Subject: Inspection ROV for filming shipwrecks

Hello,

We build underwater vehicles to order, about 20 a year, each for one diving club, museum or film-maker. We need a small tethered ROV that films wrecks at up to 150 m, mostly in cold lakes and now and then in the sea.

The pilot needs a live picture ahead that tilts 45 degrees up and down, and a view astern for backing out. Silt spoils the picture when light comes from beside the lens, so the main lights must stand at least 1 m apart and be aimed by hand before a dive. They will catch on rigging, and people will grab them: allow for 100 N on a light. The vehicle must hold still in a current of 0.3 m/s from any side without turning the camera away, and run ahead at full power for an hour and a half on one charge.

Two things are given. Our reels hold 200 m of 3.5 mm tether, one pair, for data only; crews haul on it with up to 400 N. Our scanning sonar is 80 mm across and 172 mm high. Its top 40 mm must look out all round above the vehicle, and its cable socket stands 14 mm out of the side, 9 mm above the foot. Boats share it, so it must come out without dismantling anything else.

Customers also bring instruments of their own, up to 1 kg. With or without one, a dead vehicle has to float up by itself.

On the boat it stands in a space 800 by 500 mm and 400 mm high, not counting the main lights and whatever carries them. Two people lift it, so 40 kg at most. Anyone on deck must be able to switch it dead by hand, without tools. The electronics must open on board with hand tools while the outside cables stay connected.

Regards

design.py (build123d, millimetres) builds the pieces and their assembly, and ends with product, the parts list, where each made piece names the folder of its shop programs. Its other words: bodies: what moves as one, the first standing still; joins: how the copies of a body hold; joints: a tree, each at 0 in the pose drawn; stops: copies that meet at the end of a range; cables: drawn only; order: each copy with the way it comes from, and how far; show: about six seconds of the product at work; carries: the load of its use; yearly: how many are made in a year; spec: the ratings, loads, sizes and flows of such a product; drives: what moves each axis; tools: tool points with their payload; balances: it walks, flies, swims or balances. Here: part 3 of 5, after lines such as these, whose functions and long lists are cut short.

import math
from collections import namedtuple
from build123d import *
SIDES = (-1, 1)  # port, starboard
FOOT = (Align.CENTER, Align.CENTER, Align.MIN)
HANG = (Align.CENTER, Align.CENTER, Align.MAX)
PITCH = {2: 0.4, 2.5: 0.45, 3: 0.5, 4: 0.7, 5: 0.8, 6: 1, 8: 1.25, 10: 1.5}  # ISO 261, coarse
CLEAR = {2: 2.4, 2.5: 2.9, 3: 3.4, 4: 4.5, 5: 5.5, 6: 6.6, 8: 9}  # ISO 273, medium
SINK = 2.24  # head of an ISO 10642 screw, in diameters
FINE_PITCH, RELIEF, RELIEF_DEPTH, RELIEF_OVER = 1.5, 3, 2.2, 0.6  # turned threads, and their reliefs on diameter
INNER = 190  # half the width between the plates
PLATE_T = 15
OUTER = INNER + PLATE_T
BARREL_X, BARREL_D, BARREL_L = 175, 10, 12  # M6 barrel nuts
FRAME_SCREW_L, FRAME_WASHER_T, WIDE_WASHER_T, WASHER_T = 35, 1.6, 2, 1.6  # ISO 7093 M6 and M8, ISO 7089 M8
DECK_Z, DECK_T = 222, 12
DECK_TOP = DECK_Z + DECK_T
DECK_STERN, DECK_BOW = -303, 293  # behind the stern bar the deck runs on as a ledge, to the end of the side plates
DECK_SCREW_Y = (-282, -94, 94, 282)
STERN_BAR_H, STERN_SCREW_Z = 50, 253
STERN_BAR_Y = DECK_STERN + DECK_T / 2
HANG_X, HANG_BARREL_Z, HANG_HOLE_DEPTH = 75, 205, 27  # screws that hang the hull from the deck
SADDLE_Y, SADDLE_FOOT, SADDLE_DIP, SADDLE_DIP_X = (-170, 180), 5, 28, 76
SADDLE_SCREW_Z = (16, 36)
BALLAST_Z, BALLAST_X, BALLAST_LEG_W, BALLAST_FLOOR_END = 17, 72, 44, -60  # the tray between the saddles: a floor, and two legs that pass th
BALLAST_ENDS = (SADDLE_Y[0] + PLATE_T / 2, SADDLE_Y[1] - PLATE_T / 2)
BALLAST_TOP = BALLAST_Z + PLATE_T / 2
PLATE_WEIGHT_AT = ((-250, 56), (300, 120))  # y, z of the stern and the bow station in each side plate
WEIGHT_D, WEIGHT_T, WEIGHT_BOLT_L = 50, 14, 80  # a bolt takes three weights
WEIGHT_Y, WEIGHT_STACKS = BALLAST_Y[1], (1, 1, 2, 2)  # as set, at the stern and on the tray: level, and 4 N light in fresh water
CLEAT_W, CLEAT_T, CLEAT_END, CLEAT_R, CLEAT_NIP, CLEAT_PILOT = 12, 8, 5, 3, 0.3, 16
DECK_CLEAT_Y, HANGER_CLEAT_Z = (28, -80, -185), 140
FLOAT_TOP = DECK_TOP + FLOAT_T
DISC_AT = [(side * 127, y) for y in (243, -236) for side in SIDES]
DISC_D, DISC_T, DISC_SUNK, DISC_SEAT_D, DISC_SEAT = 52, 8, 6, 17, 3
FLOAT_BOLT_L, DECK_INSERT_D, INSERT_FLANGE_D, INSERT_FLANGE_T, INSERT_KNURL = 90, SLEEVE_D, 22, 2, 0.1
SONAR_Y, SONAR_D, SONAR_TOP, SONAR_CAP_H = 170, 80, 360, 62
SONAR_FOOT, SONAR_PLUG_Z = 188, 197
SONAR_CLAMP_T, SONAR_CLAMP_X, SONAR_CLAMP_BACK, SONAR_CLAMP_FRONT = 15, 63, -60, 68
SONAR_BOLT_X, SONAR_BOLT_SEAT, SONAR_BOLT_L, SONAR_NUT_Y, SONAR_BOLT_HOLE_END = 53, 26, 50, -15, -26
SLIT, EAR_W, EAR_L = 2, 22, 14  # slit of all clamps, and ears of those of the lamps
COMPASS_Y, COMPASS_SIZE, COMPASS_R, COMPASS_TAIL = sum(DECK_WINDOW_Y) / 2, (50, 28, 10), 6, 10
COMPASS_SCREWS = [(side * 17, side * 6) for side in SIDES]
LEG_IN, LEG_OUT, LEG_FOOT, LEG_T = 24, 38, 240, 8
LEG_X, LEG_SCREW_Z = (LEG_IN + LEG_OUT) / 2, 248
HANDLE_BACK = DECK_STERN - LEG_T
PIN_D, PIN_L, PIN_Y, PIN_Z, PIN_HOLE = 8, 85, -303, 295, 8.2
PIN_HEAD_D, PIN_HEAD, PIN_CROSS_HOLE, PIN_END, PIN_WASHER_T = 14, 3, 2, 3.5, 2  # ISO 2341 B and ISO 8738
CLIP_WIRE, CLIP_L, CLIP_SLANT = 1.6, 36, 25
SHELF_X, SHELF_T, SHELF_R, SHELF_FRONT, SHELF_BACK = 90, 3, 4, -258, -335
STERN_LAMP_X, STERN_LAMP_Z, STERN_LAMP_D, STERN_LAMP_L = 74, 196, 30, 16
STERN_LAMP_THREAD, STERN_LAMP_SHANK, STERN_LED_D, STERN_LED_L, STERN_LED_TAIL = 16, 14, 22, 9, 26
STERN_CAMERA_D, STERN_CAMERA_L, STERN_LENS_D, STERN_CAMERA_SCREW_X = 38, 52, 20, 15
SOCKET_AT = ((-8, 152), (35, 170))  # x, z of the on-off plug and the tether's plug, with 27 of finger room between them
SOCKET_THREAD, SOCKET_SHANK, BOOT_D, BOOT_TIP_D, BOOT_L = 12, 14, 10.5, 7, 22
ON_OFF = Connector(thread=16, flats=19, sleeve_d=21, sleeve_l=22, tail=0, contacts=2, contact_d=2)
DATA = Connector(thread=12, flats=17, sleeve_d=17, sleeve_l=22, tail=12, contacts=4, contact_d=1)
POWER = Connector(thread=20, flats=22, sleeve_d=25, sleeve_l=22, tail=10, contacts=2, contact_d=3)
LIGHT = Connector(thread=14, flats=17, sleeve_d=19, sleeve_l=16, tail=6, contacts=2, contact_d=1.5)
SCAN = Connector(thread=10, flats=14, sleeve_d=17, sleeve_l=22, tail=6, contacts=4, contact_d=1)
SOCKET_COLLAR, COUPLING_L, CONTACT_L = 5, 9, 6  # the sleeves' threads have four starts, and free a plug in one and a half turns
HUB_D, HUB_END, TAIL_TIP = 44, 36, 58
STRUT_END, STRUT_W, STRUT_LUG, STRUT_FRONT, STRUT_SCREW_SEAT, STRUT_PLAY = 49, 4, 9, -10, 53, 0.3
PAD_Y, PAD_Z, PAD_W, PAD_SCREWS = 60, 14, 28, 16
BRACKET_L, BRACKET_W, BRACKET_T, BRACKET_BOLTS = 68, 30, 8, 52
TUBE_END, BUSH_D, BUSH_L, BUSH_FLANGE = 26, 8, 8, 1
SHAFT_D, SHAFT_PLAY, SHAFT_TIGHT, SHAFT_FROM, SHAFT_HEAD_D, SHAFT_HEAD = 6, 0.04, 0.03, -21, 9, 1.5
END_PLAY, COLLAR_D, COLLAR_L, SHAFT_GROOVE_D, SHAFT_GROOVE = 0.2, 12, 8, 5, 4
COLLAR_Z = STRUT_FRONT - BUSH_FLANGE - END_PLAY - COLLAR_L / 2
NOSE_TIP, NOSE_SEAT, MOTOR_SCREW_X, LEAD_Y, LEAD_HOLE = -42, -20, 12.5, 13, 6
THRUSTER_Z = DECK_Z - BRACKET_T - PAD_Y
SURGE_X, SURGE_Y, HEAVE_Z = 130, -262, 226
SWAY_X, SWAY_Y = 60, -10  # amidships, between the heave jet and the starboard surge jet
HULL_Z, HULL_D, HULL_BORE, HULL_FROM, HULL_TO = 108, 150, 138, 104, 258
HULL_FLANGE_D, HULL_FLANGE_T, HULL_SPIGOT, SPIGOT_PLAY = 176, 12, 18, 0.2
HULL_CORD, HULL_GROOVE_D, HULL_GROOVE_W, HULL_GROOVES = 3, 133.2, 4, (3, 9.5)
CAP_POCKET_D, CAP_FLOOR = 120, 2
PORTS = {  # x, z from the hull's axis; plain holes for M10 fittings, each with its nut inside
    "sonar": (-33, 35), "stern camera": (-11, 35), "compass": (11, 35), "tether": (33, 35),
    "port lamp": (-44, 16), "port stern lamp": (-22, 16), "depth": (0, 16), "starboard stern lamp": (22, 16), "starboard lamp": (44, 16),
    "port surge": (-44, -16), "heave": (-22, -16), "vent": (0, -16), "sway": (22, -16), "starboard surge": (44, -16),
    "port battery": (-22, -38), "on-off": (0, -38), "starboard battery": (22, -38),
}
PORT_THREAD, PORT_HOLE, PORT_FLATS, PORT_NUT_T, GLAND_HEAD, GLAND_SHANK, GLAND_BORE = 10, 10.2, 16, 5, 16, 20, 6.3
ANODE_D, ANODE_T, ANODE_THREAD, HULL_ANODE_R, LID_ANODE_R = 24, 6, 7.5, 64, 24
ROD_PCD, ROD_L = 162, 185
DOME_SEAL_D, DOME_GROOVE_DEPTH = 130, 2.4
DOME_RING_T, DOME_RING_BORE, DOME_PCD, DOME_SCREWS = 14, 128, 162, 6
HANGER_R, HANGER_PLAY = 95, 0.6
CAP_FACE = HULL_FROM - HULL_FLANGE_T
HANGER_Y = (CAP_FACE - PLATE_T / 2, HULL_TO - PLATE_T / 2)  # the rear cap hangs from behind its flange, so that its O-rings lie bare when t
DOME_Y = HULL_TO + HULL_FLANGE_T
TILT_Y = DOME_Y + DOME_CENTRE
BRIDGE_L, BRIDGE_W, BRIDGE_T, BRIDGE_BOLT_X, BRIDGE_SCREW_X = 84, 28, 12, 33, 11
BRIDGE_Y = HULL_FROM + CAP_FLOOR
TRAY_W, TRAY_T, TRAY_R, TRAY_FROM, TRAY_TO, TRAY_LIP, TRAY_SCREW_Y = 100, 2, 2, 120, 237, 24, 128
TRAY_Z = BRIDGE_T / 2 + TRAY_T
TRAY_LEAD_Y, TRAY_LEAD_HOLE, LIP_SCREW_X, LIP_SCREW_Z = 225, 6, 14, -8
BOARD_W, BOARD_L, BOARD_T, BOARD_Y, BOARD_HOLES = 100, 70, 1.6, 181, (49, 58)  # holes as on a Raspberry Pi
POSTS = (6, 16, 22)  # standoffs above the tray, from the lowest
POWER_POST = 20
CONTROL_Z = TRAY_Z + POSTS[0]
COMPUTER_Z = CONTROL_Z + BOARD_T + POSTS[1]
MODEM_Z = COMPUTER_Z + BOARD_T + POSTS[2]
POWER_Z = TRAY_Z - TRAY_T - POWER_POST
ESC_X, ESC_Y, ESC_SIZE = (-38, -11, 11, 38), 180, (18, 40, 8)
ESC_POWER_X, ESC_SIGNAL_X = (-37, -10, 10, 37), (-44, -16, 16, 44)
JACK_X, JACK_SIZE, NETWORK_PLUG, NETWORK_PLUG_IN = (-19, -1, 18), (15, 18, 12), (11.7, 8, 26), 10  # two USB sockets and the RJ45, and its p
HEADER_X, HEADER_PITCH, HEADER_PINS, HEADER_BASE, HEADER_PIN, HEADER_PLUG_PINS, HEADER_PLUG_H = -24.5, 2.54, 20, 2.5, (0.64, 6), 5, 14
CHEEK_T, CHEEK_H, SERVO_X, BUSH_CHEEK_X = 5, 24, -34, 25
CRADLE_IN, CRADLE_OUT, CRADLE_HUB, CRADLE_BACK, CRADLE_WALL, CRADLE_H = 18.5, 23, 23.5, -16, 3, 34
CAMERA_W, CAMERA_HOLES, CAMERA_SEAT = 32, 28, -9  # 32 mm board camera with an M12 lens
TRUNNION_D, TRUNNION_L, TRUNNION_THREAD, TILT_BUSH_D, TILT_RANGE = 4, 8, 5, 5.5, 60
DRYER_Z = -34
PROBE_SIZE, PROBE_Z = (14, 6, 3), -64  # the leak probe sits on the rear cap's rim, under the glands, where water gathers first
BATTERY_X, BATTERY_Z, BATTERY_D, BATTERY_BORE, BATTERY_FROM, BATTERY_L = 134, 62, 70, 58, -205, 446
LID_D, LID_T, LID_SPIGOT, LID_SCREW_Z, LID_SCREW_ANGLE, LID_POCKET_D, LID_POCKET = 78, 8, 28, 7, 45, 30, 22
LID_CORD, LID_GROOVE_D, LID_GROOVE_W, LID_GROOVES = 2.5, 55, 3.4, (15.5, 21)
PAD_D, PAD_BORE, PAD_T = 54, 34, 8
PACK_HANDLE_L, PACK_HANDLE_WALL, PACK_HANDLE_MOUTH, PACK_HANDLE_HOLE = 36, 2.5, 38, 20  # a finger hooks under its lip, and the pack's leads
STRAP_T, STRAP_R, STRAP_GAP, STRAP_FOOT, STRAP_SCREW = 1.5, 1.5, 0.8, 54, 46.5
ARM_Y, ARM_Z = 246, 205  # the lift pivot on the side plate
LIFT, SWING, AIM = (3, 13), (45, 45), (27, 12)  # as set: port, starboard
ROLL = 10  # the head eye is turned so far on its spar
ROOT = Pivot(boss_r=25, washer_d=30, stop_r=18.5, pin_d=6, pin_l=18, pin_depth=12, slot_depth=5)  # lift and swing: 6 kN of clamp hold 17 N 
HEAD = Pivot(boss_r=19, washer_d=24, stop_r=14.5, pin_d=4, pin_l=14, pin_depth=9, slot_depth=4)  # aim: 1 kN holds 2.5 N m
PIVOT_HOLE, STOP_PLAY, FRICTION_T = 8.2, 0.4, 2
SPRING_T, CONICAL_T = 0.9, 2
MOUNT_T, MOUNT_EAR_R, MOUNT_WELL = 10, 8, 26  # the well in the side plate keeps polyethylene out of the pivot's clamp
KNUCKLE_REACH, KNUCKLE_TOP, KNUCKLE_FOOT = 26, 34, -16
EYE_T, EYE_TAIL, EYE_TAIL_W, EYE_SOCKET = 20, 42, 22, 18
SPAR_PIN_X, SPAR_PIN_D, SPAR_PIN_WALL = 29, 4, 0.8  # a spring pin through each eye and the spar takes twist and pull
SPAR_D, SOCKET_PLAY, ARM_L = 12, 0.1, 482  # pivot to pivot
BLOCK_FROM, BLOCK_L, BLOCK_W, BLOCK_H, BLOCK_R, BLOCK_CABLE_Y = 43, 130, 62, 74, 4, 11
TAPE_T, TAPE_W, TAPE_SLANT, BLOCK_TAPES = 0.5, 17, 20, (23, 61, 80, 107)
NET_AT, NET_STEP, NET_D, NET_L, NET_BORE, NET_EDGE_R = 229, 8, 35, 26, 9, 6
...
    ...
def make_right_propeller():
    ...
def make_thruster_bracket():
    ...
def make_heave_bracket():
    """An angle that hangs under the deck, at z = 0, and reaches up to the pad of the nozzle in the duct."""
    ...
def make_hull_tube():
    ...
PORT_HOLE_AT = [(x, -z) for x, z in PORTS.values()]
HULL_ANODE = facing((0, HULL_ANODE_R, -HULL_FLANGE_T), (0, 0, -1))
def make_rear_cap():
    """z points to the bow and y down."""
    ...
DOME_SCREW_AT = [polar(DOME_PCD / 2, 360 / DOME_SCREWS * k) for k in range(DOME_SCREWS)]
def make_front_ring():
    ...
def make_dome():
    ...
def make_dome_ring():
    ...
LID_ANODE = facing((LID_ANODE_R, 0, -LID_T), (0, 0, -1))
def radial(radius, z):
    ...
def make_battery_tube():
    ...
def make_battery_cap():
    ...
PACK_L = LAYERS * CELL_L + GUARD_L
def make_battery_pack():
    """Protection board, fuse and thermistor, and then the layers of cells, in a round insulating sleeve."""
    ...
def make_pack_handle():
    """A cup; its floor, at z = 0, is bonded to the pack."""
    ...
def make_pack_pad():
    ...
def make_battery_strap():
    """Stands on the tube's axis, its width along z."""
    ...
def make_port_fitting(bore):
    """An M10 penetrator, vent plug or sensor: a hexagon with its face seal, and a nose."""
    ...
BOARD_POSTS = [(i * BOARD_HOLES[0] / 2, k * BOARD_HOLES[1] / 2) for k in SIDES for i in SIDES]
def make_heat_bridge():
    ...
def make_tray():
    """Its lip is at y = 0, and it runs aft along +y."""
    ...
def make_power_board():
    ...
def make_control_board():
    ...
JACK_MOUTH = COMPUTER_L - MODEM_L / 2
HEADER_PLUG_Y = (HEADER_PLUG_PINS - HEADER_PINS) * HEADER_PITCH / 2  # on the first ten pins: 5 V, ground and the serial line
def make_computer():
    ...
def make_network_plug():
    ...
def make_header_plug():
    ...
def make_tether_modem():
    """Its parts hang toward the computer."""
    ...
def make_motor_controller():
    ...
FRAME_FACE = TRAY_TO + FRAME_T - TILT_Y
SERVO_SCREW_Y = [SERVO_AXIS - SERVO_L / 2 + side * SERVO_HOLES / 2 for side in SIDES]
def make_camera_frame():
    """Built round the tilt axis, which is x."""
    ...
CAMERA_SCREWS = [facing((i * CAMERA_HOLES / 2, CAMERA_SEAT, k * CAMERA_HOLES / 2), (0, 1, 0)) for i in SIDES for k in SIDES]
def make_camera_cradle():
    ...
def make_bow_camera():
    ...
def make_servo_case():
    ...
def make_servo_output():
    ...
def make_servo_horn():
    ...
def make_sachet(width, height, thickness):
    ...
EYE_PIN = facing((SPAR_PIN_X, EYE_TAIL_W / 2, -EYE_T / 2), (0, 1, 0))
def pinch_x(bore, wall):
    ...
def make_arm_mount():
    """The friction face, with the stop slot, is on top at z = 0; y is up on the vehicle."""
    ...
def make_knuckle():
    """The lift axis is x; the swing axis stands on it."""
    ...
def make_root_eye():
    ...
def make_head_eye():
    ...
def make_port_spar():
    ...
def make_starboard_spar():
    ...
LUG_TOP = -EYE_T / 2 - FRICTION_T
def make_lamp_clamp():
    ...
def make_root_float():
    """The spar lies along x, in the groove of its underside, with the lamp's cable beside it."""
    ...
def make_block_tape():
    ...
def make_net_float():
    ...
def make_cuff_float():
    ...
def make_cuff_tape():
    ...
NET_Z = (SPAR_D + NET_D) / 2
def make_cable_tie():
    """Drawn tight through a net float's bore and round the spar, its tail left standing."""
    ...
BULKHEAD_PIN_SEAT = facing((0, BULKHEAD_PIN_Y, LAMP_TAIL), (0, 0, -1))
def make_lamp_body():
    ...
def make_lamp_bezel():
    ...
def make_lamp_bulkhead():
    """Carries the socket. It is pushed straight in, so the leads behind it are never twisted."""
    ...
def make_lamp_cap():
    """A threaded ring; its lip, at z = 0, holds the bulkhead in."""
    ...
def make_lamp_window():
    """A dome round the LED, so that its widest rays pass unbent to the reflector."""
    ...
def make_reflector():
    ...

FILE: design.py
def make_lamp_led():
    with BuildPart() as led:
        Cylinder(LED_D / 2, BOARD_T, align=FOOT)
        Cylinder(4.5, BOARD_T + 1.5, align=FOOT)
        with Locations(*[(side * LED_SCREW_X, 0) for side in SIDES]):
            Hole(CLEAR[2.5] / 2)
        with Locations((0, LED_WIRE_Y - LED_WIRE_HOLE / 2)):
            Box(LED_NOTCH_W, LED_D, 2 * BOARD_T, align=(Align.CENTER, Align.MIN, Align.CENTER), mode=Mode.SUBTRACT)  # the wires come up here to the pads on its front
    return led.part


def make_lamp_driver():
    with BuildPart() as driver:
        Cylinder(LAMP_BORE / 2 - 0.1, DRIVER_L, align=FOOT)
    return driver.part


def make_lamp_float():
    with BuildPart() as block:
        with BuildSketch():
            RectangleRounded(TOP_W, TOP_H, TOP_R, align=(Align.CENTER, Align.MIN))
            Circle(LAMP_D / 2, mode=Mode.SUBTRACT)
        extrude(amount=-TOP_L)
    return block.part


def make_lamp_tape():
    x = TOP_W / 2 - TOP_R
    circles = [(0, 0, LAMP_D / 2), (x, TOP_R, TOP_R), (x, TOP_H - TOP_R, TOP_R), (-x, TOP_H - TOP_R, TOP_R), (-x, TOP_R, TOP_R)]
    with BuildPart() as tape:
        extrude(belt(*[(x, y, r + TAPE_T) for x, y, r in circles]), TAPE_W / 2, both=True)
        extrude(belt(*circles), TAPE_W / 2, both=True, mode=Mode.SUBTRACT)
    return tape.part


# ---- Standard parts

CAP_HEADS = {2.5: (4.5, 2), 3: (5.5, 2.5), 4: (7, 3), 5: (8.5, 4), 6: (10, 5), 8: (13, 6)}  # ISO 4762: head, key
BUTTON_HEADS = {3: (5.7, 2), 4: (7.6, 2.5), 5: (9.5, 3), 6: (10.5, 4), 8: (14, 5)}  # ISO 7380: head, key


def key_socket(key, top, depth):
    with BuildSketch(Plane.XY.offset(top)) as socket:
        RegularPolygon(key / 2, 6, major_radius=False)
    extrude(socket.sketch, -depth, mode=Mode.SUBTRACT)


def make_cap_screw(d, length):
    head, key = CAP_HEADS[d]
    with BuildPart() as screw:
        Cylinder(d / 2, length, align=HANG)
        Cylinder(head / 2, d, align=FOOT)
        key_socket(key, d, 0.55 * d)
    return screw.part


def make_button_screw(d, length):
    head, key = BUTTON_HEADS[d]
    with BuildPart() as screw:
        revolve(half_section((0, -length), (d / 2, -length), (d / 2, 0), (head / 2, 0), (head / 2, 0.08 * d), (0.45 * head, 0.22 * d), (0.62 * key, 0.55 * d), (0, 0.55 * d)))
        key_socket(key, 0.55 * d, 0.35 * d)
    return screw.part


def make_countersunk_screw(d, length):
    with BuildPart() as screw:
        revolve(half_section((0, -length), (d / 2, -length), (d / 2, (1 - SINK) * d / 2), (SINK * d / 2, 0), (0, 0)))
        key_socket({4: 2.5, 5: 3, 6: 4}[d], 0, 0.4 * d)
    return screw.part


def make_tapping_screw(d, length):
    with BuildPart() as screw:
        revolve(half_section((0, -length), (0.1 * d, -length), (d / 2, 0.8 * d - length), (d / 2, 0), (0.95 * d, 0), (0.95 * d, 0.48 * d), (0.63 * d, 0.83 * d), (0, 0.83 * d)))
        with Locations((0, 0, 0.83 * d)):
            with PolarLocations(0, 2, angular_range=180):
                Box(d, 0.2 * d, 0.4 * d, align=HANG, mode=Mode.SUBTRACT)
    return screw.part


def make_shoulder_screw():
    with BuildPart() as screw:
        Cylinder(1.5, TRUNNION_THREAD, align=HANG)
        Cylinder(TRUNNION_D / 2, TRUNNION_L, align=FOOT)
        with Locations((0, 0, TRUNNION_L)):
            Cylinder(3.5, 3, align=FOOT)
        key_socket(2, TRUNNION_L + 3, 1.6)
    return screw.part


def make_set_screw(d, length):
    with BuildPart() as screw:
        revolve(half_section((0, -length), (0.38 * d, -length), (d / 2, 0.12 * d - length), (d / 2, 0), (0, 0)))
        key_socket(d / 2, 0, 0.39 * d)
    return screw.part


def make_nut(d, flats, height, collar=0):
    with BuildPart() as nut:
        with BuildSketch():
            RegularPolygon(flats / 2, 6, major_radius=False)
        extrude(amount=height)
        if collar:
            Cylinder(0.47 * flats, height + collar, align=FOOT)
        Hole(d / 2)
    return nut.part


def make_wing_nut():
    with BuildPart() as nut:
        Cone(8, 6.4, 10.4, align=FOOT)
        with BuildSketch(Plane.XZ):
            add(rounded(*both_sides((6, 3, 0), (20, 12, 3), (20, 20, 4), (12, 20, 3), (6, 10, 0))))
        extrude(amount=1.6, both=True)
        Hole(4)
    return nut.part


def make_ring(bore, outside, height, align=FOOT):
    """A washer, insert or weight."""
    with BuildPart() as ring:
        Cylinder(outside / 2, height, align=align)
        Hole(bore / 2)
    return ring.part

def make_rod(d, length, align=FOOT):
    with BuildPart() as rod:
        Cylinder(d / 2, length, align=align)
        chamfer(rod.edges().filter_by(GeomType.CIRCLE), d / 10)
    return rod.part


def make_o_ring(bore, cord):
    with BuildPart() as ring:
        Torus((bore + cord) / 2, cord / 2)
    return ring.part


def make_grommet():
    with BuildPart() as grommet:
        Cylinder(TRAY_LEAD_HOLE / 2, TRAY_T, align=HANG)
        with Locations((0, 0, 0.75), (0, 0, -TRAY_T - 0.75)):
            Cylinder(TRAY_LEAD_HOLE / 2 + 1.5, 1.5)
        Hole(TRAY_LEAD_HOLE / 2 - 1)
    return grommet.part


def make_barrel_nut():
    with BuildPart() as barrel:
        Cylinder(BARREL_D / 2, BARREL_L)
        with Locations(Rot(0, 90, 0)):
            Hole(3)
        with Locations((0, 0, BARREL_L / 2)):
            Box(BARREL_D, 1.5, 1.5, align=HANG, mode=Mode.SUBTRACT)
    return barrel.part


def make_flanged_bush(bore, outside, length, flange_d, flange_t):
    with BuildPart() as bush:
        Cylinder(outside / 2, length - flange_t, align=HANG)
        Cylinder(flange_d / 2, flange_t, align=FOOT)
        Hole(bore / 2)
    return bush.part


def make_shaft_collar():
    with BuildPart() as collar:
        Cylinder(COLLAR_D / 2, COLLAR_L)
        Hole(SHAFT_D / 2)
        with Locations(facing((0, -COLLAR_D / 2, 0), (0, -1, 0))):
            drilled(4, COLLAR_D / 2)
    return collar.part


def make_standoff(length, stud):
    with BuildPart() as post:
        with BuildSketch():
            RegularPolygon(2.5, 6, major_radius=False)
        extrude(amount=length)
        if stud:
            Cylinder(1.25, stud, align=HANG)
        with Locations((0, 0, length)):
            drilled(2.5, 5 if stud else length)
    return post.part


# ---- Where everything sits

UP, DOWN, FORE, AFT, STARBOARD, PORT = (0, 0, 1), (0, 0, -1), (0, 1, 0), (0, -1, 0), (1, 0, 0), (-1, 0, 0)
FLIP = Rot(180, 0, 0)


def upright(y, z=0, x=0):
    """A panel across the vehicle: its y is up and its z aft."""
    return facing((x, y, z), AFT, STARBOARD)


THRUSTER_NAMES = ("port surge", "starboard surge", "sway", "heave")
THRUSTERS = [*[upright(SURGE_Y, THRUSTER_Z, side * SURGE_X) for side in SIDES], facing((SWAY_X, SWAY_Y, THRUSTER_Z), STARBOARD, FORE),
             facing((0, 0, HEAVE_Z), UP, STARBOARD)]  # the vehicle is light, so the heave thruster's stronger way takes it down
BRACKETS = [thruster * facing((0, PAD_Y, PAD_Z), (0, 1, 0), (1, 0, 0)) for thruster in THRUSTERS]
BRACKET_INSERTS = [*[bracket * Pos(side * BRACKET_BOLTS / 2, 0, BRACKET_T) for bracket in BRACKETS[:3] for side in SIDES], *[Pos(x, y, DECK_Z) for x, y in HEAVE_BOLTS]]

CAP_HANGERS = [facing((0, HANGER_Y[0], HULL_Z), (0, -side, 0), (side, 0, 0)) * Pos(0, 0, -PLATE_T / 2) for side in SIDES]
SONAR_CLAMP = Pos(0, SONAR_Y, DECK_Z - SONAR_CLAMP_T)
BARRELS = [
    *[Pos(side * BARREL_X, y, DECK_Z + DECK_T / 2) for side in SIDES for y in DECK_SCREW_Y],
    *[upright(STERN_BAR_Y, STERN_SCREW_Z, side * BARREL_X) for side in SIDES],
    *[upright(y, z, side * BARREL_X) for y in SADDLE_Y for side in SIDES for z in SADDLE_SCREW_Z],
    *[hanger * Location((*HANGER_BARRELS[1], PLATE_T / 2), (0, 0, 90)) for hanger in CAP_HANGERS],
    *[facing((side * HANG_X, HANGER_Y[1], HANG_BARREL_Z), FORE, UP) for side in SIDES],
    *[facing((x, y, BALLAST_Z), UP, FORE) for x, y in BALLAST_BARRELS],
    *[SONAR_CLAMP * facing((x, y, SONAR_CLAMP_T / 2), UP, FORE) for x, y in SONAR_NUT_AT],
]
FRAME_SCREWS = [*[facing((side * OUTER, y, z), (side, 0, 0)) for side in SIDES for y, z in PLATE_SCREWS],
                *[facing((x, y + end * PLATE_T, z), (0, end, 0)) for end, y in zip(SIDES, BALLAST_ENDS) for x, z in SADDLE_TRAY_SCREWS]]
DECK_CLEATS = [facing((x, y, DECK_Z), DOWN, STARBOARD) for x, y in DECK_CLEAT_AT]
HANGER_CLEATS = [facing((side * HANGER_R, y, HANGER_CLEAT_Z), (side, 0, 0), UP) for side in SIDES for y in HANGER_Y]
WEIGHTS = [*[facing((side * INNER, *PLATE_WEIGHT_AT[0]), (-side, 0, 0), UP) for side in SIDES], *[Pos(side * BALLAST_X, WEIGHT_Y, BALLAST_TOP) for side in SIDES]]
STACK_TOPS = [stud * Pos(0, 0, count * WEIGHT_T) for stud, count in zip(WEIGHTS, WEIGHT_STACKS)]
DISC_SEATS = [Pos(x, y, FLOAT_TOP - DISC_SUNK + DISC_T - DISC_SEAT) for x, y in DISC_AT]

SONAR_BODY = Pos(0, SONAR_Y, SONAR_FOOT)
SONAR_BOLTS = [SONAR_CLAMP * seat for seat in SONAR_BOLT_SEATS]
SONAR_HEAD = Pos(0, SONAR_Y, SONAR_TOP - SONAR_CAP_H)
COMPASS = Pos(0, COMPASS_Y, DECK_Z)
TETHER_PIN = facing((LEG_OUT + PIN_WASHER_T, PIN_Y, PIN_Z), STARBOARD, (0, *polar(1, CLIP_SLANT)))
STERN_LAMPS = [upright(SHELF_BACK, STERN_LAMP_Z, side * STERN_LAMP_X) for side in SIDES]
SOCKETS = [upright(SHELF_BACK, z, x) for x, z in SOCKET_AT]

REAR_CAP = facing((0, HULL_FROM, HULL_Z), FORE, STARBOARD)
FRONT_RING = upright(HULL_TO, HULL_Z)
DOME = facing((0, DOME_Y, HULL_Z), FORE, STARBOARD)
PORT_AT = {name: upright(CAP_FACE, HULL_Z + z, x) for name, (x, z) in PORTS.items()}
CABLE_PORTS = [name for name in PORTS if name not in ("depth", "vent")]
HULL_SCREWS = [REAR_CAP * Pos(x, y, -HULL_FLANGE_T - PLATE_T) * FLIP for x, y in HULL_SCREW_AT]
STACK = Pos(0, BOARD_Y, HULL_Z)
TILT = Pos(0, TILT_Y, HULL_Z)
SERVO = TILT * facing((SERVO_X, 0, 0), STARBOARD, FORE)
TRUNNION = TILT * facing((CRADLE_HUB, 0, 0), STARBOARD)
FRAME_FRONT = TILT * facing((0, FRAME_FACE, 0), FORE, PORT)
NETWORK_JACK = STACK * facing((JACK_X[2], JACK_MOUTH - NETWORK_PLUG_IN, COMPUTER_Z + BOARD_T + JACK_SIZE[2] / 2), FORE, STARBOARD)
HEADER = STACK * Pos(HEADER_X, HEADER_PLUG_Y, COMPUTER_Z + BOARD_T + HEADER_BASE)

BATTERIES = [facing((side * BATTERY_X, BATTERY_FROM, BATTERY_Z), FORE, STARBOARD) for side in SIDES]
LIDS = [battery * end for battery in BATTERIES for end in (Location(), Location((0, 0, BATTERY_L), (0, 180, 0)))]
PAD_END = (BATTERY_L - PACK_L - PACK_HANDLE_L) / 2
PACK_FROM = PAD_END + PACK_HANDLE_L
AFT_LIDS, FORE_LIDS = LIDS[::2], LIDS[1::2]  # a pack slides out ahead, behind the cap that carries its socket
VENTS, BATTERY_SOCKETS = ([lid * Pos(0, 0, -LID_T) * FLIP for lid in lids] for lids in (AFT_LIDS, FORE_LIDS))
ANODES = [REAR_CAP * HULL_ANODE, *[lid * LID_ANODE for lid in AFT_LIDS]]

ARM_NAMES = ("port", "starboard")
MOUNTS = [facing((side * (OUTER + MOUNT_T), ARM_Y, ARM_Z), (side, 0, 0), (0, side, 0)) for side in SIDES]
MOUNT_SEATS = [facing((side * INNER, y, z), (-side, 0, 0)) for side in SIDES for y, z in PLATE_MOUNT_SCREWS]
KNUCKLES = [Location((side * (OUTER + MOUNT_T + FRICTION_T), ARM_Y, ARM_Z), (lift, 0, 0)) * Rot(0, 0, 90 - 90 * side) for side, lift in zip(SIDES, LIFT)]
SPARS = [knuckle * Location((KNUCKLE_REACH, 0, KNUCKLE_TOP - LUG_TOP), (0, 0, side * swing)) for knuckle, side, swing in zip(KNUCKLES, SIDES, SWING)]
HEADS = [spar * Location((ARM_L, 0, 0), (-side * ROLL, 0, 0)) for spar, side in zip(SPARS, SIDES)]
AIMS = [head * Rot(0, 0, -side * aim) for head, side, aim in zip(HEADS, SIDES, AIM)]
NETS = [spar * Location((NET_AT + step, 0, 0), (roll, 0, 90 + 90 * side)) for spar, side in zip(SPARS, SIDES) for step, roll in ((NET_STEP, 180), (0, 0))]
ROOT_EYES = [spar * Pos(0, 0, -EYE_T / 2) * FLIP for spar in SPARS]
HEAD_EYES = [head * Location((0, 0, -EYE_T / 2), (0, 180, 0)) for head in HEADS]
CLAMPS = [aim * upright(CLAMP_T / 2, 0, LAMP_OFFSET) for aim in AIMS]
LAMPS = [aim * facing((LAMP_OFFSET, 0, 0), (0, side, 0), (-side, 0, 0)) for aim, side in zip(AIMS, SIDES)]
ROOT_FACES = [knuckle * face for knuckle in KNUCKLES for face in (facing((0, 0, 0), (-1, 0, 0), (0, 1, 0)), Pos(KNUCKLE_REACH, 0, KNUCKLE_TOP))]  # lift, swing
ROOT_SEATS = [face * Pos(0, 0, FRICTION_T + thickness) for face, thickness in zip(ROOT_FACES, 2 * (MOUNT_T, EYE_T))]
AIM_FACES = [aim * Location((0, 0, LUG_TOP), (0, 0, 180)) for aim in AIMS]
AIM_SEATS = [face * Pos(0, 0, FRICTION_T + EYE_T) for face in AIM_FACES]
TAIL_FACES = [lamp * Pos(0, 0, LAMP_TAIL - BULKHEAD_T) * FLIP for lamp in LAMPS]
LEAD_PLUGS = [socket * Pos(0, 0, -GLAND_SHANK) for socket in (*BATTERY_SOCKETS, *TAIL_FACES)]
DRIVER_FROM = LED_Z - LED_WEB - 20 - DRIVER_L
PORT_NUTS = [*[REAR_CAP * Pos(x, y, CAP_FLOOR) for x, y in PORT_HOLE_AT], *[lid * Pos(0, 0, LID_SPIGOT - LID_POCKET) for lid in LIDS], *[lamp * Pos(0, 0, LAMP_TAIL + BULKHEAD_SPIGOT) for lamp in LAMPS]]
SPAR_SEATS = [spar * facing((EYE_SOCKET, 0, 0), (1, 0, 0), (0, 1, 0)) for spar in SPARS]


def every(piece, places):
    return [place * piece for place in places]


def on(frames, *places):
    """Each of the places in each of the frames."""
    return [frame * place for frame in frames for place in places]


if __name__ == "__main__":
    lamp_pinch = facing((pinch_x(LAMP_D, CLAMP_WALL), EAR_W / 2, CLAMP_T / 2), (0, 1, 0))
    assembly = Compound(children=[
        Location((0, 0, DECK_Z)) * make_deck(),  # Deck-1
        facing((-OUTER, 0, 0), STARBOARD, FORE) * make_port_plate(),  # Port plate-1
        facing((OUTER, 0, 0), STARBOARD, FORE) * make_starboard_plate(),  # Starboard plate-1
        facing((0, DECK_STERN, DECK_TOP), FORE, PORT) * make_stern_bar(),  # Stern bar-1
        *every(make_saddle(), [upright(y + PLATE_T / 2) for y in SADDLE_Y]),  # Saddle
        Location((0, 0, BALLAST_TOP - PLATE_T)) * make_ballast_tray(),  # Ballast tray-1
        *every(make_cap_hanger(), CAP_HANGERS),  # Cap hanger
        facing((0, HULL_TO - PLATE_T, HULL_Z), FORE, PORT) * make_hull_hanger(),  # Hull hanger-1
        *every(make_barrel_nut(), BARRELS),  # Barrel nut
        *every(make_ring(6.4, 18, FRAME_WASHER_T), FRAME_SCREWS),  # Frame washer
        *every(make_button_screw(6, FRAME_SCREW_L), on(FRAME_SCREWS, Pos(0, 0, FRAME_WASHER_T))),  # Frame screw
        *every(make_countersunk_screw(6, FRAME_SCREW_L), [Pos(x, y, DECK_TOP) for x, y in DECK_HANG_SCREWS]),  # Hanger screw
        *every(make_deck_cleat(), DECK_CLEATS),  # Deck cleat
        *every(make_hanger_cleat(), HANGER_CLEATS),  # Hanger cleat
        *every(make_tapping_screw(4.8, 19), on([*DECK_CLEATS, *HANGER_CLEATS], Pos(0, 0, CLEAT_T))),  # Cleat screw
        *every(make_ring(8.5, WEIGHT_D, WEIGHT_T), [stud * Pos(0, 0, k * WEIGHT_T) for stud, count in zip(WEIGHTS, WEIGHT_STACKS) for k in range(count)]),  # Trim weight
        *every(make_ring(8.4, 24, WIDE_WASHER_T), on(WEIGHTS, Pos(0, 0, -PLATE_T) * FLIP)),  # Weight washer
        *every(make_button_screw(8, WEIGHT_BOLT_L), on(WEIGHTS, Pos(0, 0, -PLATE_T - WIDE_WASHER_T) * FLIP)),  # Weight bolt
        *every(make_ring(8.2, 16, SPRING_T), STACK_TOPS),  # Weight spring
        *every(make_wing_nut(), on(STACK_TOPS, Pos(0, 0, SPRING_T))),  # Wing nut

        Location((0, 0, DECK_TOP)) * make_float(),  # Float-1
        *every(make_float_sleeve(), [Pos(x, y, DECK_TOP) for x, y in DISC_AT]),  # Float sleeve
        *every(make_deck_disc(), [Pos(x, y, FLOAT_TOP - DISC_SUNK) for x, y in DISC_AT]),  # Deck disc
        *every(make_ring(8.4, 16, WASHER_T), DISC_SEATS),  # Float washer
        *every(make_button_screw(8, FLOAT_BOLT_L), on(DISC_SEATS, Pos(0, 0, WASHER_T))),  # Float bolt
        *every(make_flanged_bush(8, DECK_INSERT_D, DECK_T + INSERT_FLANGE_T, INSERT_FLANGE_D, INSERT_FLANGE_T), [Pos(x, y, DECK_Z) * FLIP for x, y in DISC_AT]),  # Deck insert

        SONAR_BODY * make_sonar_body(),  # Sonar body-1
        SONAR_HEAD * make_sonar_cap(),  # Sonar cap-1
        SONAR_HEAD * make_sonar_transducer(),  # Sonar transducer-1
        SONAR_CLAMP * make_sonar_clamp(),  # Sonar clamp-1
        SONAR_CLAMP * make_sonar_yoke(),  # Sonar yoke-1
        *every(make_ring(6.4, 12, WASHER_T), SONAR_BOLTS),  # Sonar clamp washer
        *every(make_cap_screw(6, SONAR_BOLT_L), on(SONAR_BOLTS, Pos(0, 0, WASHER_T))),  # Sonar clamp bolt
        *every(make_countersunk_screw(5, 25), [Pos(x, y, DECK_TOP) for x, y in DECK_SONAR_SCREWS]),  # Sonar screw
        SONAR_BODY * SONAR_SOCKET * Pos(0, 0, SOCKET_COLLAR) * make_plug(SCAN),  # Sonar plug-1
        COMPASS * make_compass(),  # Compass-1
        *every(make_tapping_screw(4.8, 19), [COMPASS * Pos(x, y, -COMPASS_SIZE[2]) * FLIP for x, y in COMPASS_SCREWS]),  # Compass screw

        upright(HANDLE_BACK) * make_tether_bracket(),  # Tether bracket-1
        TETHER_PIN * make_clevis_pin(),  # Tether pin-1
        *every(make_ring(PIN_D + 0.1, 15, PIN_WASHER_T), [facing((side * LEG_OUT, PIN_Y, PIN_Z), (side, 0, 0)) for side in SIDES]),  # Tether pin washer
        TETHER_PIN * Pos(0, 0, PIN_END - PIN_L) * FLIP * make_r_clip(),  # Tether pin clip-1
        Location(GRIP_EYE) * make_tether_grip(),  # Tether grip-1
        *every(make_countersunk_screw(6, 20), [facing((side * LEG_X, DECK_STERN + DECK_T, LEG_SCREW_Z), FORE) for side in SIDES]),  # Tether bracket screw
        Location((0, SHELF_BACK, DECK_Z)) * make_stern_bracket(),  # Stern bracket-1
        *every(make_button_screw(5, 25), [Pos(x, y, DECK_Z - SHELF_T) * FLIP for x, y in SHELF_SCREWS[:2]]),  # Stern bar screw
        *every(make_tapping_screw(4.8, 13), [Pos(x, y, DECK_Z - SHELF_T) * FLIP for x, y in SHELF_SCREWS[2:]]),  # Stern bracket screw
        *every(make_stern_lamp_body(), STERN_LAMPS),  # Stern lamp body
        *every(make_stern_led(), on(STERN_LAMPS, Pos(0, 0, STERN_LAMP_L - STERN_LED_L))),  # Stern lamp LED
        *every(make_nut(STERN_LAMP_THREAD, 24, 8), on(STERN_LAMPS, Pos(0, 0, -SHELF_T) * FLIP)),  # Stern lamp nut
        upright(SHELF_BACK + SHELF_T, STERN_LAMP_Z) * make_stern_camera(),  # Stern camera-1
        *every(make_button_screw(3, 8), [upright(SHELF_BACK, STERN_LAMP_Z, side * STERN_CAMERA_SCREW_X) for side in SIDES]),  # Stern camera screw
        SOCKETS[0] * make_socket(ON_OFF, SOCKET_THREAD, SOCKET_SHANK, BOOT_L),  # On-off socket-1
        SOCKETS[1] * make_socket(DATA, SOCKET_THREAD, SOCKET_SHANK, BOOT_L),  # Tether socket-1
        *every(make_nut(SOCKET_THREAD, 18, 6), on(SOCKETS, Pos(0, 0, -SHELF_T) * FLIP)),  # Socket nut
        SOCKETS[0] * Pos(0, 0, SOCKET_COLLAR) * make_plug(ON_OFF),  # On-off plug-1
        SOCKETS[1] * Pos(0, 0, SOCKET_COLLAR) * make_plug(DATA),  # Tether plug-1

        *every(make_nozzle(), THRUSTERS),  # Nozzle
        *every(make_strut_ring(), THRUSTERS),  # Strut ring
        *every(make_nose_cone(), THRUSTERS),  # Nose cone
        *every(make_bearing_tube(), THRUSTERS),  # Bearing tube
        *every(make_flanged_bush(SHAFT_D, BUSH_D, BUSH_L, 12, BUSH_FLANGE), on(THRUSTERS, Pos(0, 0, STRUT_FRONT) * FLIP, Pos(0, 0, TUBE_END))),  # Thruster bush
        *every(make_stator(), THRUSTERS),  # Motor stator
        *every(make_magnet_rotor(), THRUSTERS),  # Motor rotor
        *every(make_thruster_shaft(), THRUSTERS),  # Thruster shaft
        *every(make_shaft_collar(), on(THRUSTERS, Pos(0, 0, COLLAR_Z))),  # Shaft collar
        *every(make_set_screw(4, 4), on(THRUSTERS, facing((0, -SHAFT_GROOVE_D / 2 - 4, COLLAR_Z), (0, -1, 0)))),  # Collar screw
        THRUSTERS[0] * make_left_propeller(),  # Left propeller-1
        *every(make_right_propeller(), THRUSTERS[1:]),  # Right propeller
        *every(make_cap_screw(3, 8), on(THRUSTERS, *[Pos(x, y, HUB_END) for x, y in MOTOR_SCREWS])),  # Propeller screw
        *every(make_cap_screw(3, 20), on(THRUSTERS, *[Pos(x, y, NOSE_SEAT) * FLIP for x, y in MOTOR_SCREWS])),  # Nose screw
        *every(make_tapping_screw(2.9, 13), on(THRUSTERS, *STRUT_SCREWS)),  # Strut screw
        *every(make_thruster_bracket(), BRACKETS[:3]),  # Thruster bracket
        Location((0, 0, DECK_Z)) * make_heave_bracket(),  # Heave bracket-1
        *every(make_ring(4, 5, 8, HANG), on(BRACKETS, *[Pos(x, y) for x, y in PAD_HOLES])),  # Pad insert
        *every(make_countersunk_screw(4, 14), on(BRACKETS, *[Pos(x, y, BRACKET_T) for x, y in PAD_HOLES])),  # Pad screw
        *every(make_ring(5, 6, 7, HANG), BRACKET_INSERTS),  # Bracket insert
        *every(make_countersunk_screw(5, 20), on(BRACKET_INSERTS, Pos(0, 0, DECK_T))),  # Thruster screw

        REAR_CAP * make_hull_tube(),  # Hull tube-1
        REAR_CAP * make_rear_cap(),  # Rear cap-1
        FRONT_RING * make_front_ring(),  # Front ring-1
        *every(make_o_ring(133, HULL_CORD), on([REAR_CAP, FRONT_RING], *[Pos(0, 0, z + HULL_GROOVE_W / 2) for z in HULL_GROOVES])),  # Hull O-ring
        DOME * Pos(0, 0, -DOME_GROOVE_DEPTH / 2) * make_o_ring(DOME_SEAL_D, HULL_CORD),  # Dome O-ring-1
        DOME * make_dome(),  # Dome-1
        DOME * make_dome_ring(),  # Dome ring-1
        *every(make_cap_screw(4, 25), on([DOME], *[Pos(x, y, DOME_RING_T) for x, y in DOME_SCREW_AT])),  # Dome screw
        *every(make_rod(5, ROD_L, HANG), on([DOME], *[Pos(x, y, -1) for x, y in ROD_AT])),  # Tie rod
        *every(make_nut(5, 8, 4.7, 1.5), on([REAR_CAP], *[Pos(x, y, -HULL_FLANGE_T) * FLIP for x, y in ROD_AT])),  # Tie rod nut
        *every(make_ring(5.3, 10, 1), HULL_SCREWS),  # Rear cap washer
        *every(make_cap_screw(5, 25), on(HULL_SCREWS, Pos(0, 0, 1))),  # Rear cap screw
        *every(make_port_fitting(GLAND_BORE), [PORT_AT[name] for name in CABLE_PORTS]),  # Penetrator
        *every(make_port_fitting(0), [PORT_AT["vent"], *VENTS]),  # Vent plug
        PORT_AT["depth"] * make_port_fitting(0),  # Depth sensor-1
        *every(make_nut(PORT_THREAD, PORT_FLATS, PORT_NUT_T), PORT_NUTS),  # Port nut
        *every(make_ring(CLEAR[5], ANODE_D, ANODE_T), ANODES),  # Anode
        *every(make_button_screw(5, 12), on(ANODES, Pos(0, 0, ANODE_T))),  # Anode screw

        Location((0, BRIDGE_Y, HULL_Z)) * make_heat_bridge(),  # Heat bridge-1
        *every(make_cap_screw(4, 35), [facing((side * BRIDGE_BOLT_X, BRIDGE_Y + BRIDGE_W, HULL_Z), FORE) for side in SIDES]),  # Bridge screw
        Location((0, TRAY_TO, HULL_Z + TRAY_Z), (0, 0, 180)) * make_tray(),  # Tray-1
        *every(make_button_screw(4, 12), [Pos(side * BRIDGE_SCREW_X, TRAY_SCREW_Y, HULL_Z + TRAY_Z) for side in SIDES]),  # Tray screw
        *every(make_grommet(), [Pos(x, TRAY_LEAD_Y, HULL_Z + TRAY_Z) for x in ESC_SIGNAL_X]),  # Grommet
        *every(make_motor_controller(), [Pos(x, ESC_Y, HULL_Z + TRAY_Z - TRAY_T) for x in ESC_X]),  # Motor controller
        *every(make_standoff(POWER_POST, 0), [STACK * Pos(x, y, POWER_Z) for x, y in BOARD_POSTS]),  # Power board post
        *every(make_standoff(POSTS[0], 6), [STACK * Pos(x, y, TRAY_Z) for x, y in BOARD_POSTS]),  # Control board post
        *every(make_standoff(POSTS[1], 6), [STACK * Pos(x, y, CONTROL_Z + BOARD_T) for x, y in BOARD_POSTS]),  # Computer post

        *every(make_standoff(POSTS[2], 6), [STACK * Pos(x, y, COMPUTER_Z + BOARD_T) for x, y in BOARD_POSTS]),  # Modem post
        STACK * Location((0, 0, POWER_Z), (0, 180, 0)) * make_power_board(),  # Power board-1
        STACK * Pos(0, 0, CONTROL_Z) * make_control_board(),  # Control board-1
        STACK * Pos(0, 0, COMPUTER_Z) * make_computer(),  # Computer-1
        NETWORK_JACK * make_network_plug(),  # Network plug-1
        HEADER * make_header_plug(),  # Header plug-1
        STACK * Pos(0, 0, MODEM_Z) * make_tether_modem(),  # Tether modem-1
        *every(make_cap_screw(2.5, 6), on([STACK * Pos(0, 0, MODEM_Z + BOARD_T), STACK * Pos(0, 0, POWER_Z - BOARD_T) * FLIP], *[Pos(x, y) for x, y in BOARD_POSTS])),  # Board screw
        TILT * make_camera_frame(),  # Camera frame-1
        *every(make_tapping_screw(2.9, 9.5), [upright(TRAY_TO - TRAY_T, HULL_Z + LIP_SCREW_Z, side * LIP_SCREW_X) for side in SIDES]),  # Camera frame screw
        SERVO * make_servo_case(),  # Servo case-1
        SERVO * make_servo_output(),  # Servo output-1
        SERVO * make_servo_horn(),  # Servo horn-1
        TILT * make_camera_cradle(),  # Camera cradle-1
        TILT * facing((-CRADLE_IN, 0, 0), STARBOARD) * make_cap_screw(2.5, 6),  # Spline screw-1
        TILT * facing((BUSH_CHEEK_X, 0, 0), PORT) * make_flanged_bush(TRUNNION_D + 0.05, TILT_BUSH_D, 4, 9.5, 0.75),  # Tilt bush-1
        TRUNNION * make_ring(3, 4, TRUNNION_THREAD, HANG),  # Cradle insert-1
        TRUNNION * make_shoulder_screw(),  # Trunnion screw-1
        TILT * facing((0, CAMERA_SEAT, 0), FORE, STARBOARD) * make_bow_camera(),  # Bow camera-1
        *every(make_tapping_screw(2.2, 6.5), [*[TILT * seat * Pos(0, 0, BOARD_T) for seat in CAMERA_SCREWS], *[SERVO * Pos(x, 0) * FLIP for x in SERVO_SCREW_Y]]),  # Module screw
        FRAME_FRONT * Pos(0, DRYER_Z) * make_sachet(44, 20, 8),  # Desiccant-1
        REAR_CAP * Pos(0, -PROBE_Z, HULL_SPIGOT) * make_sachet(*PROBE_SIZE),  # Leak probe-1

        *every(make_battery_tube(), BATTERIES),  # Battery tube
        *every(make_battery_cap(), LIDS),  # Battery cap
        *every(make_o_ring(LID_GROOVE_D, LID_CORD), on(LIDS, *[Pos(0, 0, z + LID_GROOVE_W / 2) for z in LID_GROOVES])),  # Battery O-ring
        *every(make_countersunk_screw(4, 12), on(LIDS, *radial(BATTERY_D / 2, LID_SCREW_Z))),  # Battery cap screw
        *every(make_battery_pack(), on(FORE_LIDS, Pos(0, 0, PACK_FROM))),  # Battery pack
        *every(make_pack_handle(), on(FORE_LIDS, Pos(0, 0, PACK_FROM) * FLIP)),  # Pack handle
        *every(make_pack_pad(), on(LIDS, Pos(0, 0, (LID_SPIGOT + PAD_END - PAD_T) / 2))),  # Pack pad
        *every(make_bulkhead_socket(POWER), BATTERY_SOCKETS),  # Battery socket
        *every(make_lead_plug(), LEAD_PLUGS),  # Lead plug
        *every(make_plug(POWER), on(BATTERY_SOCKETS, Pos(0, 0, SOCKET_COLLAR))),  # Battery plug
        *every(make_battery_strap(), [upright(y, BATTERY_Z, side * BATTERY_X) for y in SADDLE_Y for side in SIDES]),  # Battery strap
        *every(make_tapping_screw(4.8, 19), [Pos(x, y, BATTERY_Z + STRAP_GAP + STRAP_T) for y in SADDLE_Y for x in STRAP_SCREW_X]),  # Strap screw

        *every(make_arm_mount(), MOUNTS),  # Arm mount
        *every(make_ring(6.4, 18, FRAME_WASHER_T), MOUNT_SEATS),  # Mount washer
        *every(make_button_screw(6, 25), on(MOUNT_SEATS, Pos(0, 0, FRAME_WASHER_T))),  # Mount screw
        *every(make_knuckle(), KNUCKLES),  # Knuckle
        *every(make_ring(8.4, ROOT.washer_d, FRICTION_T), ROOT_FACES),  # Friction washer
        *every(make_rod(ROOT.pin_d, ROOT.pin_l), on(ROOT_FACES, Pos(-ROOT.stop_r, 0, -ROOT.pin_depth))),  # Stop pin
        *every(make_ring(8.4, 24, WIDE_WASHER_T), ROOT_SEATS),  # Pivot washer
        *every(make_ring(8.4, 18, CONICAL_T), on(ROOT_SEATS, Pos(0, 0, WIDE_WASHER_T))),  # Conical washer
        *every(make_cap_screw(8, 25), on(ROOT_SEATS[::2], Pos(0, 0, WIDE_WASHER_T + CONICAL_T))),  # Lift screw
        *every(make_ring(8.4, HEAD.washer_d, FRICTION_T), AIM_FACES),  # Aim friction washer
        *every(make_rod(HEAD.pin_d, HEAD.pin_l), on(AIM_FACES, Pos(-HEAD.stop_r, 0, -HEAD.pin_depth))),  # Aim stop pin
        *every(make_ring(8.2, 16, SPRING_T), AIM_SEATS),  # Disc spring
        *every(make_button_screw(8, 35), [*on(ROOT_SEATS[1::2], Pos(0, 0, WIDE_WASHER_T + CONICAL_T)), *on(AIM_SEATS, Pos(0, 0, SPRING_T))]),  # Pivot screw
        *every(make_root_eye(), ROOT_EYES),  # Root eye
        *every(make_head_eye(), HEAD_EYES),  # Head eye
        *every(make_ring(SPAR_PIN_D - 2 * SPAR_PIN_WALL, SPAR_PIN_D, EYE_TAIL_W, HANG), on([*ROOT_EYES, *HEAD_EYES], EYE_PIN)),  # Spar pin
        SPAR_SEATS[0] * make_port_spar(),  # Port spar-1
        SPAR_SEATS[1] * make_starboard_spar(),  # Starboard spar-1
        *every(make_root_float(), on(SPARS, Pos(BLOCK_FROM, 0, 0))),  # Root float
        *every(make_block_tape(), on(SPARS, *[Pos(BLOCK_FROM + x, 0, 0) for x in BLOCK_TAPES])),  # Root float tape
        *every(make_net_float(), on(NETS, facing((0, -NET_L / 2, NET_Z), (0, 1, 0)))),  # Net float
        *every(make_cable_tie(), NETS),  # Cable tie
        *every(make_cuff_float(), on(SPARS, facing((CUFF_FROM, 0, 0), (1, 0, 0)))),  # Cuff float
        *every(make_cuff_tape(), on(SPARS, *[facing((CUFF_FROM + x, 0, 0), (1, 0, 0)) for x in CUFF_TAPES])),  # Cuff tape
        *every(make_lamp_clamp(), CLAMPS),  # Lamp clamp
        *every(make_cap_screw(5, 20), on(CLAMPS, lamp_pinch)),  # Pinch screw
        *every(make_lamp_body(), LAMPS),  # Lamp body
        *every(make_reflector(), on(LAMPS, Pos(0, 0, LAMP_FRONT))),  # Reflector
        *every(make_lamp_bezel(), LAMPS),  # Lamp bezel
        *every(make_lamp_window(), on(LAMPS, Pos(0, 0, LAMP_FACE))),  # Lamp window
        *every(make_lamp_bulkhead(), on(LAMPS, Pos(0, 0, LAMP_TAIL))),  # Lamp bulkhead
        *every(make_ring(BULKHEAD_PIN_D - 2 * BULKHEAD_PIN_WALL, BULKHEAD_PIN_D, BULKHEAD_PIN_L), on(LAMPS, BULKHEAD_PIN_SEAT * Pos(0, 0, -BULKHEAD_PIN_DEPTH))),  # Bulkhead pin
        *every(make_lamp_cap(), on(LAMPS, Pos(0, 0, LAMP_TAIL - BULKHEAD_T))),  # Lamp cap
        *every(make_o_ring(GLASS_GROOVE_D, LAMP_CORD), on(LAMPS, Pos(0, 0, GLASS_GROOVE_Z + LAMP_GROOVE_W / 2))),  # Window O-ring
        *every(make_o_ring(LAMP_RING_BORE, LAMP_CORD), on(LAMPS, Pos(0, 0, LAMP_TAIL + BULKHEAD_GROOVE_Z + LAMP_GROOVE_W / 2))),  # Lamp O-ring
        *every(make_bulkhead_socket(LIGHT), TAIL_FACES),  # Lamp socket
        *every(make_plug(LIGHT), on(TAIL_FACES, Pos(0, 0, SOCKET_COLLAR))),  # Lamp plug
        *every(make_lamp_led(), on(LAMPS, Pos(0, 0, LED_Z))),  # Lamp LED
        *every(make_cap_screw(2.5, 6), on(LAMPS, *[Pos(side * LED_SCREW_X, 0, LED_Z + BOARD_T) for side in SIDES])),  # LED screw
        *every(make_lamp_driver(), on(LAMPS, Pos(0, 0, DRIVER_FROM))),  # Lamp driver
        *every(make_lamp_float(), on(LAMPS, Pos(0, 0, TOP_FROM))),  # Lamp float
        *every(make_lamp_tape(), on(LAMPS, *[Pos(0, 0, TOP_FROM - z) for z in TOP_TAPES])),  # Lamp float tape
    ])


# ---- The product


def point(frame, *at):
    return (frame * Pos(*at)).position


def way(frame, *along):
    return point(frame, *along) - frame.position


def copies(piece, first, last=None):
    return [f"{piece}-{k}" for k in range(first, (last or first) + 1)]


def share(piece, k, count=1):
    """The copies of a piece that go into the k-th thruster, battery or arm."""
    return copies(piece, k * count + 1, (k + 1) * count)


def put(names, direction, travel):
    return {"put": [names] if isinstance(names, str) else names, "from": direction, "travel": travel}


def group(name, first, *steps):
    return {"group": name, "steps": [{"put": [first] if isinstance(first, str) else first}, *steps]}


def thread(male, d, pitch, start, end, x=0, y=0):
    return {"male": male, "d": d, "pitch": pitch, "from": [x, y, start], "to": [x, y, end]}


def made(folder, material, finish, **more):
    return {"folder": folder, "material": material, "finish": finish, **more}


def bought(name, material, finish, grams, **more):
    return {"bought": name, "material": material, "finish": finish, "grams": grams, **more}


def stainless(name):
    return {"bought": name, "material": "stainless steel 316", "finish": "stainless steel"}


def o_ring(bore, cord):
    return {"bought": f"ORING {bore}x{cord}", "material": "rubber NBR", "finish": "black rubber"}


def standoff(length):
    return bought(f"male-female hexagon standoff M2.5 x {length} + 6, 5 across flats, brass", "brass", "brass", 0.17 * length + 0.2,
                  threads=[thread(True, 2.5, 0.45, -0.7, -6), thread(False, 2.5, 0.45, length, length - 5)])


def friction_washer(pivot):
    return bought(f"friction washer 8.4 x {pivot.washer_d} x {FRICTION_T}, phenolic fabric laminate", "phenolic laminate", POLY, round(pivot.washer_d**2 / 500, 1))


def stop_pin(pivot):
    return bought(f"hardened dowel pin {pivot.pin_d} m6 x {pivot.pin_l}, stainless, ISO 8734", "stainless steel 420, hardened", "stainless steel", round(pivot.pin_d**2 * pivot.pin_l / 165, 1))


def spring_pin(d, length, grams):
    return bought(f"slotted spring pin {d} x {length}, ISO 8752, stainless", "stainless spring steel 301", "stainless steel", grams)


def socket(name, kind, material, finish, grams, shank=thread(True, PORT_THREAD, PITCH[PORT_THREAD], 0, -GLAND_SHANK)):
    return bought(f"wet-mate {name}, {kind.contacts} contacts, rated 300 m", material, finish, grams,
                  threads=[shank, thread(True, kind.thread, FINE_PITCH, SOCKET_COLLAR, SOCKET_COLLAR + COUPLING_L)])


def plug(name, kind, finish, grams):
    return bought(f"wet-mate {name}, {kind.contacts} contacts, with four-start locking sleeve M{kind.thread}", "acetal (POM)", finish, grams,
                  threads=[thread(False, kind.thread, FINE_PITCH, 0, COUPLING_L + 1)])


def tape(width):
    return bought(f"adhesive PVC tape {width} wide, three turns", "PVC", "black plastic", 3, flexible=True)


ALLOY, BLACK, POLY, PRINTED = "aluminium 6061-T6", "black anodised", "black plastic", "#202020 plastic"
CORK, RED = "#d2b46e paint", "#b5222a plastic"
MOTOR = "flooded brushless outrunner motor kit 3218, 130 KV, 24 V 150 W, epoxy-coated"
SONAR = "scanning sonar 675 kHz with stepper motor drive, 12 to 48 V, 5 W, 80 x 172, rated 300 m"
TILT_SERVO = "mini servo 22 g, metal gears, 5 V, 0.35 N m"
PORT_THREADS = [thread(True, PORT_THREAD, 1.5, 0, -GLAND_SHANK)]
WIDE_WASHER = bought("large washer ISO7093 M8, 24 x 2, stainless, blackened", "stainless steel 316", "blackened steel", 6)
FRAME_WASHER = bought("large washer ISO7093 M6, 18 x 1.6, stainless, blackened", "stainless steel 316", "blackened steel", 2.8)
DISC_SPRING = bought("disc spring DIN 2093 A, 16 x 8.2 x 0.9, 1010 N, stainless", "stainless spring steel 301", "stainless steel", 1)
PANEL_SHANK = thread(True, SOCKET_THREAD, 1, 0, -SOCKET_SHANK)

PIECES = {
    "Deck": made("deck", "HDPE", POLY),
    "Port plate": made("port_plate", "HDPE", POLY),
    "Starboard plate": made("starboard_plate", "HDPE", POLY),
    "Stern bar": made("stern_bar", ALLOY, BLACK),
    "Saddle": made("saddle", "HDPE", POLY),
    "Ballast tray": made("ballast_tray", "HDPE", POLY),
    "Cap hanger": made("cap_hanger", "HDPE", POLY),
    "Hull hanger": made("hull_hanger", "HDPE", POLY),
    "Barrel nut": bought("cross dowel barrel nut M6, 10 x 12, slotted, stainless", "stainless steel 316", "stainless steel", 5.4,
                         threads=[{"male": False, "d": 6, "pitch": 1, "from": [-BARREL_D / 2, 0, 0], "to": [BARREL_D / 2, 0, 0]}]),
    "Frame washer": FRAME_WASHER,
    "Frame screw": stainless(f"ISO7380 M6x{FRAME_SCREW_L}"),
    "Hanger screw": stainless(f"ISO10642 M6x{FRAME_SCREW_L}"),
    "Deck cleat": made("deck_cleat", "PA12", PRINTED),
    "Hanger cleat": made("hanger_cleat", "PA12", PRINTED),
    "Cleat screw": stainless("TAPPING 4.8x19"),
    "Trim weight": bought(f"lead trim weight {WEIGHT_D} x {WEIGHT_T}, plastic-coated", "lead", POLY, 300),
    "Weight washer": WIDE_WASHER,
    "Weight bolt": stainless(f"ISO7380 M8x{WEIGHT_BOLT_L}"),
    "Weight spring": DISC_SPRING,
    "Wing nut": stainless("DIN315 M8"),

    "Float": made("float", "foam", "#f6ea1c paint"),
    "Float sleeve": made("float_sleeve", ALLOY, "anodised aluminium"),
    "Deck disc": made("deck_disc", "acetal (POM)", POLY),
    "Float washer": stainless("ISO7089 M8"),
    "Float bolt": stainless(f"ISO7380 M8x{FLOAT_BOLT_L}"),
    "Deck insert": bought(f"knurled press-in bush M8, {DECK_INSERT_D} x {DECK_T}, flange {INSERT_FLANGE_D} x {INSERT_FLANGE_T}, stainless", "stainless steel 316", "stainless steel", 11,
                          threads=[thread(False, 8, PITCH[8], INSERT_FLANGE_T, -DECK_T)]),

    "Sonar body": bought(SONAR, "aluminium", BLACK, 1200, threads=[{"male": True, "d": SCAN.thread, "pitch": FINE_PITCH, "from": point(SONAR_SOCKET, 0, 0, SOCKET_COLLAR),
                                                                    "to": point(SONAR_SOCKET, 0, 0, SOCKET_COLLAR + COUPLING_L)}]),
    "Sonar cap": bought(SONAR, "polyurethane", "#d3202c plastic", 220),
    "Sonar transducer": bought(SONAR, "piezo ceramic", "brass", 80),
    "Sonar clamp": made("sonar_clamp", "acetal (POM)", POLY),
    "Sonar yoke": made("sonar_yoke", "acetal (POM)", POLY),
    "Sonar clamp washer": stainless("ISO7089 M6"),
    "Sonar clamp bolt": stainless(f"ISO4762 M6x{SONAR_BOLT_L}"),
    "Sonar screw": stainless("ISO10642 M5x25"),
    "Sonar plug": plug("cable plug 2 A", SCAN, POLY, 9),
    "Compass": bought("underwater compass and attitude sensor module, I2C, 5 V, potted on its cable, rated 300 m", "polyurethane", POLY, 18),
    "Compass screw": stainless("TAPPING 4.8x19"),

    "Tether bracket": made("tether_bracket", ALLOY, BLACK),
    "Tether pin": bought(f"clevis pin ISO2341 B {PIN_D} x {PIN_L}, {PIN_CROSS_HOLE} mm cross hole, stainless", "stainless steel 316", "stainless steel", 37),
    "Tether pin washer": bought(f"washer for clevis pins ISO 8738, {PIN_D} x 15 x {PIN_WASHER_T}, stainless", "stainless steel 316", "stainless steel", 2),
    "Tether pin clip": bought(f"R-clip {CLIP_WIRE} mm, for 6 to 8 mm pin, DIN11024, stainless A2", "stainless spring steel 301", "stainless steel", 1.2, flexible=True),
    "Tether grip": bought("wire mesh cable grip with eye, for 3 to 4 mm cable", "stainless steel 316", "stainless steel", 14),
    "Tether bracket screw": stainless("ISO10642 M6x20"),
    "Stern bracket": made("stern_bracket", "aluminium 5052-H32", BLACK),
    "Stern bar screw": stainless("ISO7380 M5x25"),
    "Stern bracket screw": stainless("TAPPING 4.8x13"),
    "Stern lamp body": made("stern_lamp_body", ALLOY, BLACK),
    "Stern lamp LED": bought("potted LED lamp module 10 to 32 V, 3 W", "epoxy", "#fff6e0 plastic", 5),
    "Stern lamp nut": stainless("ISO4035 M16x1.5"),
    "Stern camera": bought("underwater colour camera 12 V 1.5 W, 38 x 58, rated 300 m", "aluminium", BLACK, 130,
                           threads=[thread(False, 3, 0.5, 0, -7, side * STERN_CAMERA_SCREW_X) for side in SIDES]),
    "Stern camera screw": stainless("ISO7380 M3x8"),
    "On-off socket": socket("panel socket 5 A, overmoulded on its cable", ON_OFF, "stainless steel 316", "stainless steel", 36, PANEL_SHANK),
    "Tether socket": socket("panel socket 2 A, overmoulded on its cable", DATA, "stainless steel 316", "stainless steel", 28, PANEL_SHANK),
    "Socket nut": stainless("ISO4035 M12x1"),
    "On-off plug": plug("shorting plug (main switch) 5 A", ON_OFF, RED, 12),
    "Tether plug": plug("cable plug 2 A", DATA, RED, 10),

    "Nozzle": made("nozzle", "PA12", PRINTED),
    "Strut ring": made("strut_ring", "PA12", PRINTED),
    "Nose cone": made("nose_cone", "PA12", PRINTED),
    "Bearing tube": made("bearing_tube", ALLOY, BLACK),
    "Thruster bush": bought("flanged plain bush 6 x 8 x 8, flange 12, plastic, for use under water", "PPS with solid lubricant", "dark grey plastic", 0.4),
